We need a reed valve block for our two-stroke outboard, one per cylinder. It has to let the charge of air, petrol and oil into the crankcase and keep it from blowing back. With spares that makes 60,000 a year, and I'd like it to cost us no more than 12 euros, ready to bolt on. Our own works does machining, welding, sheet metal and assembly. Around us there are platers, press shops, forges, the usual fastener dealers, heat treaters, foundries, and plastics and rubber moulders.

The engine runs up to 6,000 rpm and breathes once a turn. At full throttle the suction comes in pulses of about 4 kPa. Now and then it may reach 14 kPa, and that mustn't leave anything bent. The crankcase then pushes back with about 0.5 bar. The block lives in petrol and two-stroke oil at up to 100 °C, and damp sea air comes through with the charge. I want 1,000 running hours without a broken reed, because the bits go into the engine. If one does get damaged, a dealer should be able to change it on the bench with hand tools.

It bolts to a flat intake plate, on the engine's own gasket, with two M6 bolts 138 mm apart. The plate's opening lies midway between them, 115 mm along the bolt line and 26 mm across. The throttle bore upstream is 45 mm, so don't make the way through any tighter than that. On the crankcase side you have 50 mm across and 55 mm out from the plate, with the reeds open. Keep the whole thing under 250 g.

---

**What the engine asks of a reed**

At 6,000 rpm each reed opens and shuts 100 times a second, or 360 million times in 1,000 hours. Its own frequency must lie clearly above 100 Hz, or it will lag behind the engine. The petals must bear 14 kPa of suction when open and 0.5 bar of back pressure when shut. The 45 mm throttle bore has an area of 15.9 cm², which is the least I can allow inside the block.

**A wedge, and how steep**

A flat plate with petals is the simplest valve. In 50 mm of width it holds one row of six petals of useful length. With the tips 7 mm up, they pass 6 × 18 × 7 mm = 7.6 cm², plus what leaves at the sides. Two rows would leave each petal only about 14 mm of free length. A hollow wedge, open at the base, carries six petals on each of two faces and doubles the outlet.

The slope is caught between two limits. With faces 51 mm long at 25 degrees, the block would be 52 mm across the screw heads, over the limit. At 15 degrees the room inside would narrow to about 13 cm² before the first port, tighter than the throttle. At 20 degrees the block is 45.2 mm across the heads, and the narrowest section is 16.6 × 118 mm = 19.6 cm².

Six petals at 20 mm pitch need a cage 124 mm long, which fits between the bolts.

**Petals that keep up with 6,000 rpm**

The petals are full-hard 301 stainless strip, 0.25 mm thick, with 38.2 mm free beyond the clamp. Their frequency is 0.162 × 0.00025 / 0.0382² × 4,900 m/s, about 135 Hz. Strip of 0.20 mm would ring at 108 Hz, and a free length of 45 mm at 97 Hz. Fibre laminate would also work, but blanked steel strip serves the price better.

Shut under 0.5 bar, a petal spans a port 15 mm wide: 0.75 × 0.05 × 15² / 0.25² = 135 MPa. It overlaps the port by 1.5 mm at the tip and along the sides.

Single petals would each turn on their one screw and mean twelve pieces to align. I join three on a root strip with three holes. Four identical reeds then serve both faces, and one damaged petal costs three, not six.

**Stops that shape the bend**

Left free, a petal under a steady 14 kPa would see 3 × 0.014 × 38.2² / 0.25² × 18 / 16.5 = 1,070 MPa at its root, which is 16.5 mm wide. The strip yields at 965 MPa. So each reed gets a stop with three curved fingers. The stop also clamps the reed, which saves a separate bar.

A small step lifts the fingers 0.4 mm, so the petal bends from the clamp's edge. The fingers run flat for 3 mm, then curve away through 23 degrees at a radius of 41.5 mm. Their ends stand 4.3 mm above the petal. A petal wrapped fully on that curve sees 190,000 × 0.25 / (2 × 41.5) = 570 MPa. With 1,275 MPa of strength and 385 MPa of endurance at a blanked edge, Goodman's rule allows a repeated peak of about 590 MPa. Strip of 0.30 mm would reach 690 MPa on the same curve.

The stops are 1.5 mm low-carbon steel, zinc-plated and passivated. Suction of 14 kPa puts 29 N on each stop. Taken wholly at the finger ends, it bends them with 6 × 9.7 × 22.2 / (16.5 × 1.5²) = 35 MPa. Stainless would cost more, and the load doesn't call for it.

**A soft seat on a hard frame**

Steel beating on bare aluminium 100 times a second would wear it. I put 0.8 mm of nitrile rubber on the faces and carry it over the apex, 1.2 mm thick. Nitrile stands petrol and oil at 100 °C; fluorocarbon rubber would too, at a higher price.

Screws must not clamp on rubber, which creeps. Metal pads 9 mm wide therefore come up level with the rubber under each screw. They run 12 mm up the face, 0.7 mm past the clamp's edge.

**The cage and its casting**

The cage is die-cast A380 aluminium. Zinc would cast as well, but the cage is nearly half the block's mass, and zinc would add about 140 g and break the limit. Glass-filled nylon would want twelve threaded inserts, which the price doesn't favour.

One core forms the room and leaves through the base. A slide forms each face and draws out parallel to the base, so the lower ends of the ports lean to suit it. The walls are 5 mm thick at the pads, enough to tap M3 right through with 4.7 mm of full thread and no bosses inside. The base is then milled, and the ear holes are drilled to 6.6 mm.

**The other processes**

The rubber is transfer-moulded onto the primed cage, then cut level with the pads. It needs 1 mm metal ledges round the ports and a rim round the faces, where the mould can shut. Reeds are pierced and blanked with the petals along the rolling direction, then brushed on both sides to round the edges. Stops come from a progressive die, which asks for one thickness and slots wider than the sheet; theirs are 3.5 mm.

**Screws a dealer can undo**

Rivets would be cheaper, but a dealer couldn't change a reed. I buy twelve M3 × 8 pan screws with a cross recess, and twelve split lock washers. Thread locker holds the screws and seals the through holes. At 0.6 N·m each clamps with 0.6 / (0.2 × 0.003) = 1,000 N. The load on a stop pries at its three screws with 29 × 31 / 4.2 = 214 N, or 71 N each.

**Putting it together**

The rubber goes onto the cage first. With one face up, two reeds are laid on it, then two stops, then six washers and screws. The clipped corners of reed and stop must match. The petals are centred on their ports before the screws are tightened. Then the block is turned over for the second face.

**Check against the brief**

- **Space:** met. It is 45.2 mm across against 50, and about 49 mm out from the plate against 55, with the petals open.
- **Mass:** met, at about 210 g against 250.
- **Mounting:** met. The holes are 138 mm apart, and the room's mouth, 119 × 28 mm, clears the plate's opening. The end wall stands 7.2 mm from each bolt's axis, so socket heads suit and flange heads don't fit. The buyer has yet to say which the engine uses; flange bolts would have to be exchanged. The gasket land is 5.3 mm along the sides but only 2.5 mm at the end walls beside the ears, so its sealing is to be tested.
- **Passage:** met inside the cage, with 19.6 cm² against 15.9. Past the petals it is to be tested: at an estimated lift of 7 mm the tips pass 15 cm², less than the 15.9 needed. The sides add to that, but how much must be worked out before release.
- **Speed:** met by calculation, at 135 Hz against 100. If the clamp really acts 1 mm further back, that falls to 128 Hz.
- **Back pressure:** met in the petals, at 135 MPa against the 590 MPa allowed. Leakage is to be tested, and so are the cage's long base edges, which no bolt holds between the ears.
- **Rare 14 kPa suction:** to be tested. In such pulses I estimate 900 MPa where the petal bends over the finger's end, close to yield. With yield at 965 MPa, an estimate that close can't promise that no set is left, and the petal couldn't bear it for good. The stress there needs a proper calculation, and the fingers a longer curve if it comes out too high.
- **1,000 hours:** to be tested. I estimate a peak of 470 MPa in normal pulses, under the 590 MPa limit. The rare pulses go well over it, so I must ask how many to expect and add their damage to the sum.
- **Heat, fuel and sea air:** to be tested, above all the rubber's bond and the zinc.
- **Reed change with hand tools:** met. Three screws free each reed. Worn rubber means a new block.
- **Price:** not costed. Casting, nitrile, plated steel stops and the repeated reeds and stops all serve it, but only quotes for 60,000 a year can show whether it keeps within 12 euros.

design.py (build123d, millimetres) builds the pieces and their assembly, and ends with product, the parts list, where each made piece names the folder of its shop programs. Its other words: joins: how the copies of a body hold; flexible: thin and springy; stops: copies that meet at the end of a range; order: each copy with the way it comes from, and how far; show: about six seconds of the product at work; stands: false if it is held, hung or bolted down; mounted: what a wall, door or bench holds; part_of: the larger machine; in_place: wound, tied or threaded where it sits; limbs: a latch, tab or flap that bends as part of its piece; yearly: how many are made in a year; spec: the ratings, loads, sizes and flows of such a product.

FILE: design.py
"""Reed valve block of a two-stroke outboard: a rubber-faced wedge with six petals on each face."""
from math import atan2, cos, degrees, radians, sin, tan

from build123d import *


# Cage: z runs from the base to the apex, x along the apex
LENGTH, FACE, APEX, SLOPE = 124, 51, 4, 20
END_DRAFT = 1
HEIGHT = FACE * cos(radians(SLOPE))
WIDTH = APEX + 2 * FACE * sin(radians(SLOPE))
WALL, END_WALL = 5, 2.5  # round the room inside, which is open at the base; the screws are tapped through the wall
ROOM_DRAFT, ROOM_R, ROOM_TOP_R = 1.5, 1, 1.5
BOLT_SPAN, BOLT_HOLE = 138, 6.6  # ISO 273 medium clearance for the engine's two M6 bolts
BOLT_CORE, CORE_DRAFT = 5, 3  # the cored lead that the drill opens
EAR_W, EAR_T, EAR_ROOT, EAR_BLEND, EAR_EDGE, EAR_DRAFT = 13.5, 10, 25, 7, 1, 1.5
PITCH, PETALS = 20, 3  # petals of one reed; two reeds lie on each face
PORT_W, PORT_R, PORT_FROM, PORT_TO = 15, 2.5, 16, 48  # measured up the face
LEDGE = 1  # metal round each port, where the rubber mould shuts

# Seat
SEAT_T, SEAT_NOSE = 0.8, 1.2  # rubber on the faces and over the apex
RIM, RIM_R, PAD_W = 1.2, 3, 9  # metal round the rubber and under each screw
PAD_TO = 12  # up the face: each pad runs on past the petal's clamp line
PIT_D, PIT_DEPTH, END_PIT = 1.5, 0.3, 57  # pits along the apex, over each rib and near the ends
GATE_D = 0.8  # each pit holds the stub of one of the mould's gates

# Reed and stop: y runs from the root edge to the tips
ROOT = 2.5  # from the cage's base edge to the root edge
HOLE_Y, HOLE_D = 4.2, 3.2  # close clearance for M3 keeps the petals over their ports
FINGER_W, SLOT_Y, ROOT_R, CLIP, CLIP_R = 16.5, 6.5, 2.5, 4, 1
SLOT_W = PITCH - FINGER_W
PLATE_W = PETALS * PITCH - SLOT_W
REED_T = 0.25
REED_L, PETAL_W, PETAL_R = 47, 18, 2.5
WAIST_FROM, WAIST_TO, WAIST_R = 12.5, 15.5, 5  # a petal is as narrow as a finger at its root
STOP_T, STRIP, TIP_FLAT, FINGER_R = 1.5, 8.8, 1.6, 2
STEP_ANGLE, STEP_R = 30, 0.8  # the crease is a coined joggle, 0.4 high
CURVE_FLAT, CURVE_ANGLE, CURVE_R = 3, 23, 40
STOP_BENDS = [(STRIP, STEP_ANGLE, STEP_R), (0, -STEP_ANGLE, STEP_R), (CURVE_FLAT, CURVE_ANGLE, CURVE_R)]  # flat, then angle and inner radius

# ISO 7045 M3 pan screws on DIN 7980 lock washers
SCREW_D, SCREW_PITCH, SCREW_L = 3, 0.5, 8
HEAD_D, HEAD_H, HEAD_R = 5.6, 2.4, 1.3
CROSS_L, CROSS_W, CROSS_EYE, CROSS_DEPTH, CROSS_TAPER = 3.2, 0.8, 1.9, 1.7, 20
WASHER_BORE, WASHER_D, WASHER_T, WASHER_SPLIT = 3.1, 5.6, 1, 0.4  # under the head
COUNTERSINK = 3.6  # the mouth of each tapped hole


def row(count, pitch):
    return [(i - (count - 1) / 2) * pitch for i in range(count)]


PETAL_X, SLOT_X = row(PETALS, PITCH), row(PETALS - 1, PITCH)
PLATE_X, PORT_X = row(2, PETALS * PITCH), row(2 * PETALS, PITCH)
PIT_X = [-END_PIT, *row(2 * PETALS - 1, PITCH), END_PIT]
SCREW_Y = ROOT + HOLE_Y
FRONT = Plane((0, WIDTH / 2, 0), x_dir=(-1, 0, 0), z_dir=(0, cos(radians(SLOPE)), sin(radians(SLOPE))))
FACES = [FRONT, Plane(Rot(Z=180) * FRONT.location)]  # the second face repeats the first
SCREW_HOLES = [face.location * Pos(x, SCREW_Y) for face in FACES for x in PORT_X]
FROM_ROOT = (Align.CENTER, Align.MIN)


def half_width(z, depth=0):
    """Half the wedge's width at height z, at a depth under its faces."""
    return WIDTH / 2 - z * tan(radians(SLOPE)) - depth / cos(radians(SLOPE))


def seat_layer():
    """The layer over faces and apex that is a recess in the cage and rubber in the seat."""
    with BuildPart() as layer:
        with BuildSketch(Plane.YZ):
            Trapezoid(WIDTH, HEIGHT, 90 - SLOPE, align=FROM_ROOT)
            Trapezoid(2 * half_width(0, SEAT_T), HEIGHT - SEAT_NOSE, 90 - SLOPE, align=FROM_ROOT, mode=Mode.SUBTRACT)
        extrude(amount=LENGTH / 2, both=True)
        with BuildSketch(Plane.XZ) as outline:
            with Locations((0, RIM)):
                Trapezoid(LENGTH - 2 * RIM, HEIGHT, 90 - END_DRAFT, align=FROM_ROOT)
            fillet(outline.vertices().group_by(Axis.Y)[0], RIM_R)
            with Locations([(x, 0) for x in PORT_X]):  # metal pads carry the screws' load and the petals' roots
                RectangleRounded(PAD_W, 2 * PAD_TO * cos(radians(SLOPE)), RIM, mode=Mode.SUBTRACT)
            fillet([v for v in outline.vertices().group_by(Axis.Y)[0] if abs(v.X) < PORT_X[-1] + PAD_W / 2 + RIM], RIM)
        extrude(amount=WIDTH, both=True, mode=Mode.INTERSECT)
    return layer.part


def room():
    """The hollow behind the ports."""
    with BuildPart() as hollow:
        with BuildSketch(Plane.YZ) as section:
            top = half_width(0, WALL) / tan(radians(SLOPE))
            Polygon((-half_width(0, WALL), 0), (half_width(0, WALL), 0), (0, top), align=None)
            fillet(section.vertices().group_by(Axis.Y)[-1], ROOM_TOP_R)
        extrude(amount=LENGTH / 2, both=True)
        with BuildSketch(Plane.XZ):
            Trapezoid(LENGTH - 2 * END_WALL, HEIGHT, 90 - ROOM_DRAFT, align=FROM_ROOT)
        extrude(amount=WIDTH, both=True, mode=Mode.INTERSECT)
        ends = hollow.faces().sort_by(Axis.X)
        fillet([e for e in ends[0].edges() + ends[-1].edges() if e.center().Z > 0.1], ROOM_R)
    return hollow.part


def ports(face):
    """One face's six ports; they taper, and lean at the lower end, so that a slide draws out parallel to the base."""
    wide, long, deep = PORT_W - 2 * LEDGE, PORT_TO - PORT_FROM - 2 * LEDGE, WALL + SEAT_T
    taper, lean = deep * tan(radians(CORE_DRAFT)), deep * tan(radians(SLOPE + CORE_DRAFT))
    with BuildPart() as plug:
        Wedge(wide, deep, long, taper, lean, wide - taper, long - taper, rotation=(-90, 0, 0), align=(Align.CENTER, Align.MIN, Align.MIN))
        fillet(plug.edges().group_by(Axis.Z)[1], PORT_R - LEDGE)
    return [face * Pos(x, PORT_FROM + LEDGE, -SEAT_T) * plug.part for x in PORT_X]


def cage_casting():
    """The cage before it is drilled: ears, wedge, recess, room and ports."""
    with BuildPart() as cage:
        with BuildSketch() as ears:
            SlotCenterToCenter(BOLT_SPAN, EAR_W)
            Rectangle(LENGTH - 2 * RIM, WIDTH)
            fillet([v for v in ears.vertices() if abs(v.X) < LENGTH / 2 and abs(v.Y) < EAR_W], EAR_BLEND)
            Rectangle(2 * BOLT_SPAN, EAR_ROOT, mode=Mode.INTERSECT)
        extrude(amount=EAR_T, taper=EAR_DRAFT)
        fillet([e for e in cage.edges().group_by(Axis.Z)[-1] if abs(e.center().X) > 1], EAR_EDGE)
        with BuildPart():
            with BuildSketch(Plane.YZ):
                Trapezoid(WIDTH, HEIGHT, 90 - SLOPE, align=FROM_ROOT)
            extrude(amount=LENGTH / 2, both=True)
            with BuildSketch(Plane.XZ):
                Trapezoid(LENGTH, HEIGHT, 90 - END_DRAFT, align=FROM_ROOT)
            extrude(amount=WIDTH, both=True, mode=Mode.INTERSECT)
        ends = cage.faces().filter_by(GeomType.PLANE).filter_by(lambda f: abs(f.normal_at().X) > 0.99)
        fillet([e for e in ends.edges() if 0 < e.center().Z < EAR_T + 1 and abs(e.center().Y) < EAR_ROOT / 2], EAR_EDGE)
        with GridLocations(BOLT_SPAN, 0, 2, 1):
            Cone(BOLT_CORE / 2, BOLT_CORE / 2 + EAR_T * tan(radians(CORE_DRAFT)), EAR_T, align=(Align.CENTER, Align.CENTER, Align.MIN), mode=Mode.SUBTRACT)
        add([seat_layer(), room()], mode=Mode.SUBTRACT)
        for face in FACES:
            add(ports(face), mode=Mode.SUBTRACT)
    return cage.part


def make_cage():
    with BuildPart() as cage:
        add(cage_casting())
        with GridLocations(BOLT_SPAN, 0, 2, 1):
            Hole(BOLT_HOLE / 2)
        with Locations(SCREW_HOLES):
            CounterSinkHole(SCREW_D / 2, COUNTERSINK / 2, WALL, counter_sink_angle=90)
    return cage.part


def make_seat():
    with BuildPart() as seat:
        add(seat_layer())
        with BuildSketch(*FACES):
            with Locations([(x, PORT_FROM) for x in PORT_X]):
                RectangleRounded(PORT_W, PORT_TO - PORT_FROM, PORT_R, align=FROM_ROOT)
        extrude(amount=-SEAT_T, mode=Mode.SUBTRACT)
        with BuildSketch(Plane.XY.offset(HEIGHT)):
            with Locations([(x, 0) for x in PIT_X]):
                Circle(PIT_D / 2)
                Circle(GATE_D / 2, mode=Mode.SUBTRACT)
        extrude(amount=-PIT_DEPTH, mode=Mode.SUBTRACT)
    return seat.part


def comb(length):
    """The outline that reed and stop share: a root strip with a clipped corner, and three fingers."""
    with BuildSketch() as plan:
        Rectangle(PLATE_W, length, align=FROM_ROOT)
        chamfer(plan.vertices().sort_by_distance((PLATE_W / 2, 0, 0))[0], CLIP)
        fillet(plan.vertices().sort_by_distance((PLATE_W / 2, 0, 0))[:2], CLIP_R)
        fillet(plan.vertices().sort_by_distance((-PLATE_W / 2, 0, 0))[0], ROOT_R)
        with Locations([(x, SLOT_Y + length / 2) for x in SLOT_X]):
            SlotOverall(length, SLOT_W, rotation=90, mode=Mode.SUBTRACT)
        with Locations([(x, HOLE_Y) for x in PETAL_X]):
            Circle(HOLE_D / 2, mode=Mode.SUBTRACT)
    return plan.sketch


def make_reed():
    with BuildPart() as reed:
        with BuildSketch() as plan:
            add(comb(WAIST_FROM))
            side = [(FINGER_W / 2, WAIST_FROM), (PETAL_W / 2, WAIST_TO), (PETAL_W / 2, REED_L)]
            with Locations([(x, 0) for x in PETAL_X]):
                Polygon(*side, *[(-x, y) for x, y in reversed(side)], align=None)
            fillet(plan.vertices().filter_by_position(Axis.Y, WAIST_FROM - 0.1, WAIST_TO + 0.1), WAIST_R)
            fillet(plan.vertices().group_by(Axis.Y)[-1], PETAL_R)
        extrude(amount=REED_T)
    return reed.part


def stop_line():
    """The stop's underside, seen from the side: strip, step, curve and straight tip."""
    with BuildLine() as side:
        end, way = Vector(0, 0), Vector(1, 0)
        for flat, angle, radius in STOP_BENDS:
            if flat:
                Line(end, end + way * flat)
            bend = JernArc(end + way * flat, way, radius + STOP_T * (angle > 0), angle)
            end, way = bend @ 1, bend % 1
        Line(end, end + way * TIP_FLAT)
    return side.wire()


def make_stop():
    underside = stop_line()
    with BuildPart() as stop:
        with BuildSketch(Plane.YZ):
            with BuildLine():
                add(underside)
                offset(amount=STOP_T, side=Side.LEFT)
            make_face()
        extrude(amount=PLATE_W / 2, both=True)
        with BuildSketch():
            add(comb(REED_L))
        extrude(amount=HEIGHT, mode=Mode.INTERSECT)
        fillet(stop.edges().group_by(Axis.Y)[-2], FINGER_R)
    return stop.part


def make_screw():
    with BuildPart() as screw:
        with BuildSketch():
            Circle(HEAD_D / 2)
        extrude(amount=HEAD_H)
        fillet(screw.edges().sort_by(Axis.Z)[-1], HEAD_R)
        with BuildSketch():
            Circle(SCREW_D / 2)
        extrude(amount=-SCREW_L)
        with BuildSketch(Plane.XZ, Plane.YZ):
            Polygon((-CROSS_L / 2, HEAD_H), (-CROSS_W / 2, HEAD_H - CROSS_DEPTH), (CROSS_W / 2, HEAD_H - CROSS_DEPTH), (CROSS_L / 2, HEAD_H), align=None)
        extrude(amount=CROSS_W / 2, both=True, mode=Mode.SUBTRACT)
        with BuildSketch(Plane.XY.offset(HEAD_H)):
            Rectangle(CROSS_EYE, CROSS_EYE, rotation=45)
        extrude(amount=-CROSS_DEPTH, taper=CROSS_TAPER, mode=Mode.SUBTRACT)
    return screw.part


def make_lock_washer():
    with BuildPart() as washer:
        with BuildSketch():
            Circle(WASHER_D / 2)
            Circle(WASHER_BORE / 2, mode=Mode.SUBTRACT)
            Rectangle(WASHER_SPLIT, WASHER_D, rotation=180, align=FROM_ROOT, mode=Mode.SUBTRACT)
        extrude(amount=WASHER_T)
    return washer.part


FINGER_END, LIFT = stop_line() @ 1, CURVE_ANGLE
PIVOT = FINGER_END.X - FINGER_END.Y / tan(radians(LIFT))
FORWARD_BAR, BACK_BAR = 0.14, 0.5  # suction on the open petals, crankcase pressure on the shut ones
STOP_LOAD = round(FORWARD_BAR / 10 * PETALS * PETAL_W * (REED_L - STRIP))

TIP = FINGER_END + Vector(0, STOP_T).rotate(Axis.Z, CURVE_ANGLE) + Vector(ROOT, REED_T)
HEEL = Vector(SCREW_Y - HEAD_D / 2 + HEAD_R, REED_T + STOP_T + WASHER_T + HEAD_H)
LYING = Rot(X=90 + SLOPE - degrees(atan2(TIP.Y - HEEL.Y, TIP.X - HEEL.X)))
POSE = Pos(Z=-(LYING * FACES[1].location * Pos(0, TIP.X, TIP.Y)).position.Z) * LYING
PLATES = [POSE * face.location * Pos(x, ROOT) for face in FACES for x in reversed(PLATE_X)]
SCREWS = [plate * Pos(x, HOLE_Y, REED_T + STOP_T) for plate in PLATES for x in reversed(PETAL_X)]


def point(place, *at):
    return list((place * Pos(*at)).position)


def direction(place, *along):
    return list((Rot(*place.orientation) * Pos(*along)).position)


def fit_face(n):
    """The steps that put reeds, stops, washers and screws on face n."""
    out = direction(PLATES[2 * n], 0, 0, 1)
    counts = {"Reed": 2, "Stop": 2, "Lock washer": 2 * PETALS, "Screw": 2 * PETALS}
    return [{"put": [f"{name}-{n * count + i + 1}" for i in range(count)], "from": out, "travel": 20} for name, count in counts.items()]


LIMBS = [
    {"name": f"petal {PETALS * n + i + 1}", "of": f"Reed-{n + 1}", "range": [0, LIFT],
     "box": [[x - PITCH / 2, PIVOT, -1], [x + PITCH / 2, REED_L + 1, 1]],
     "at": point(plate, x, PIVOT, REED_T), "axis": direction(plate, 1, 0, 0)}
    for n, plate in enumerate(PLATES) for i, x in enumerate(reversed(PETAL_X))
]
OPEN, SHUT = ({limb["name"]: angle for limb in LIMBS} for angle in (LIFT, 0))
INLET = point(POSE, PLATE_X[0], 0, 10)
OUTLET = point(PLATES[0], 0, PIVOT + 2.5, 0.7)

product = {
    "name": "Reed valve block",
    "yearly": 60000,
    "part_of": "two-stroke outboard engine",
    "stands": False,
    "mounted": ["Cage-1"],  # at work it is bolted to the engine's intake plate, on the engine's gasket
    "pieces": {
        "Cage": {"folder": "cage", "material": "aluminium A380", "finish": "#6f654e paint"},
        "Seat": {"folder": "seat", "material": "rubber NBR", "finish": "#34383a rubber"},
        "Reed": {"folder": "reed", "material": "stainless spring steel 301", "finish": "stainless steel", "flexible": True},  # edges rounded by brushing, not tumbling
        "Stop": {"folder": "stop", "material": "steel DC01", "finish": "#b8923a zinc"},  # passivated yellow
        "Screw": {"bought": "ISO7045 M3x8", "material": "bolt steel 23MnB4", "finish": "#b9b48c zinc"},  # also set and sealed with thread locker
        "Lock washer": {"bought": "split lock washer DIN 7980 M3", "material": "spring steel", "finish": "#b9b48c zinc", "grams": 0.1},
    },
    "joins": [["Seat-1", "Cage-1", "overmould"]],
    "limbs": LIMBS,
    "stops": [{"joint": limb["name"], "at": LIFT, "between": [limb["name"], limb["of"].replace("Reed", "Stop")]} for limb in LIMBS],
    "order": [
        {"put": ["Cage-1"]},
        {"put": ["Seat-1"], "in_place": "poured"},  # moulded and cured on the cage
        *fit_face(0),
        *fit_face(1),
    ],
    "show": [{"move": move, "seconds": seconds} for seconds in (1.2, 0.8, 0.5, 0.5) for move in (OPEN, SHUT)],
    "spec": {
        "grams": 210,
        "mates": [["Cage-1", f"holes {BOLT_SPAN}"]],
        "loads": [
            {"in": "Cage-1", "bar": BACK_BAR},  # it acts from outside
            {"on": "Stop-1", "newtons": STOP_LOAD, "way": direction(PLATES[0], 0, 0, 1), "at": point(PLATES[0], 0, FINGER_END.X, REED_T + FINGER_END.Y)},
        ],
        "flows": [
            {"of": "petrol and air", "bar": FORWARD_BAR, "in": INLET, "out": OUTLET, "open": OPEN},
            {"of": "petrol and air", "bar": BACK_BAR, "in": OUTLET, "out": INLET, "shut": SHUT},
        ],
    },
}

if __name__ == "__main__":
    reed, stop, washer, screw = make_reed(), make_stop(), make_lock_washer(), make_screw()
    assembly = Compound(children=[
        POSE * make_cage(),  # Cage-1
        POSE * make_seat(),  # Seat-1
        *[place * reed for place in PLATES],  # Reed
        *[place * Pos(Z=REED_T) * stop for place in PLATES],  # Stop
        *[place * washer for place in SCREWS],  # Lock washer
        *[place * Pos(Z=WASHER_T) * screw for place in SCREWS],  # Screw
    ])
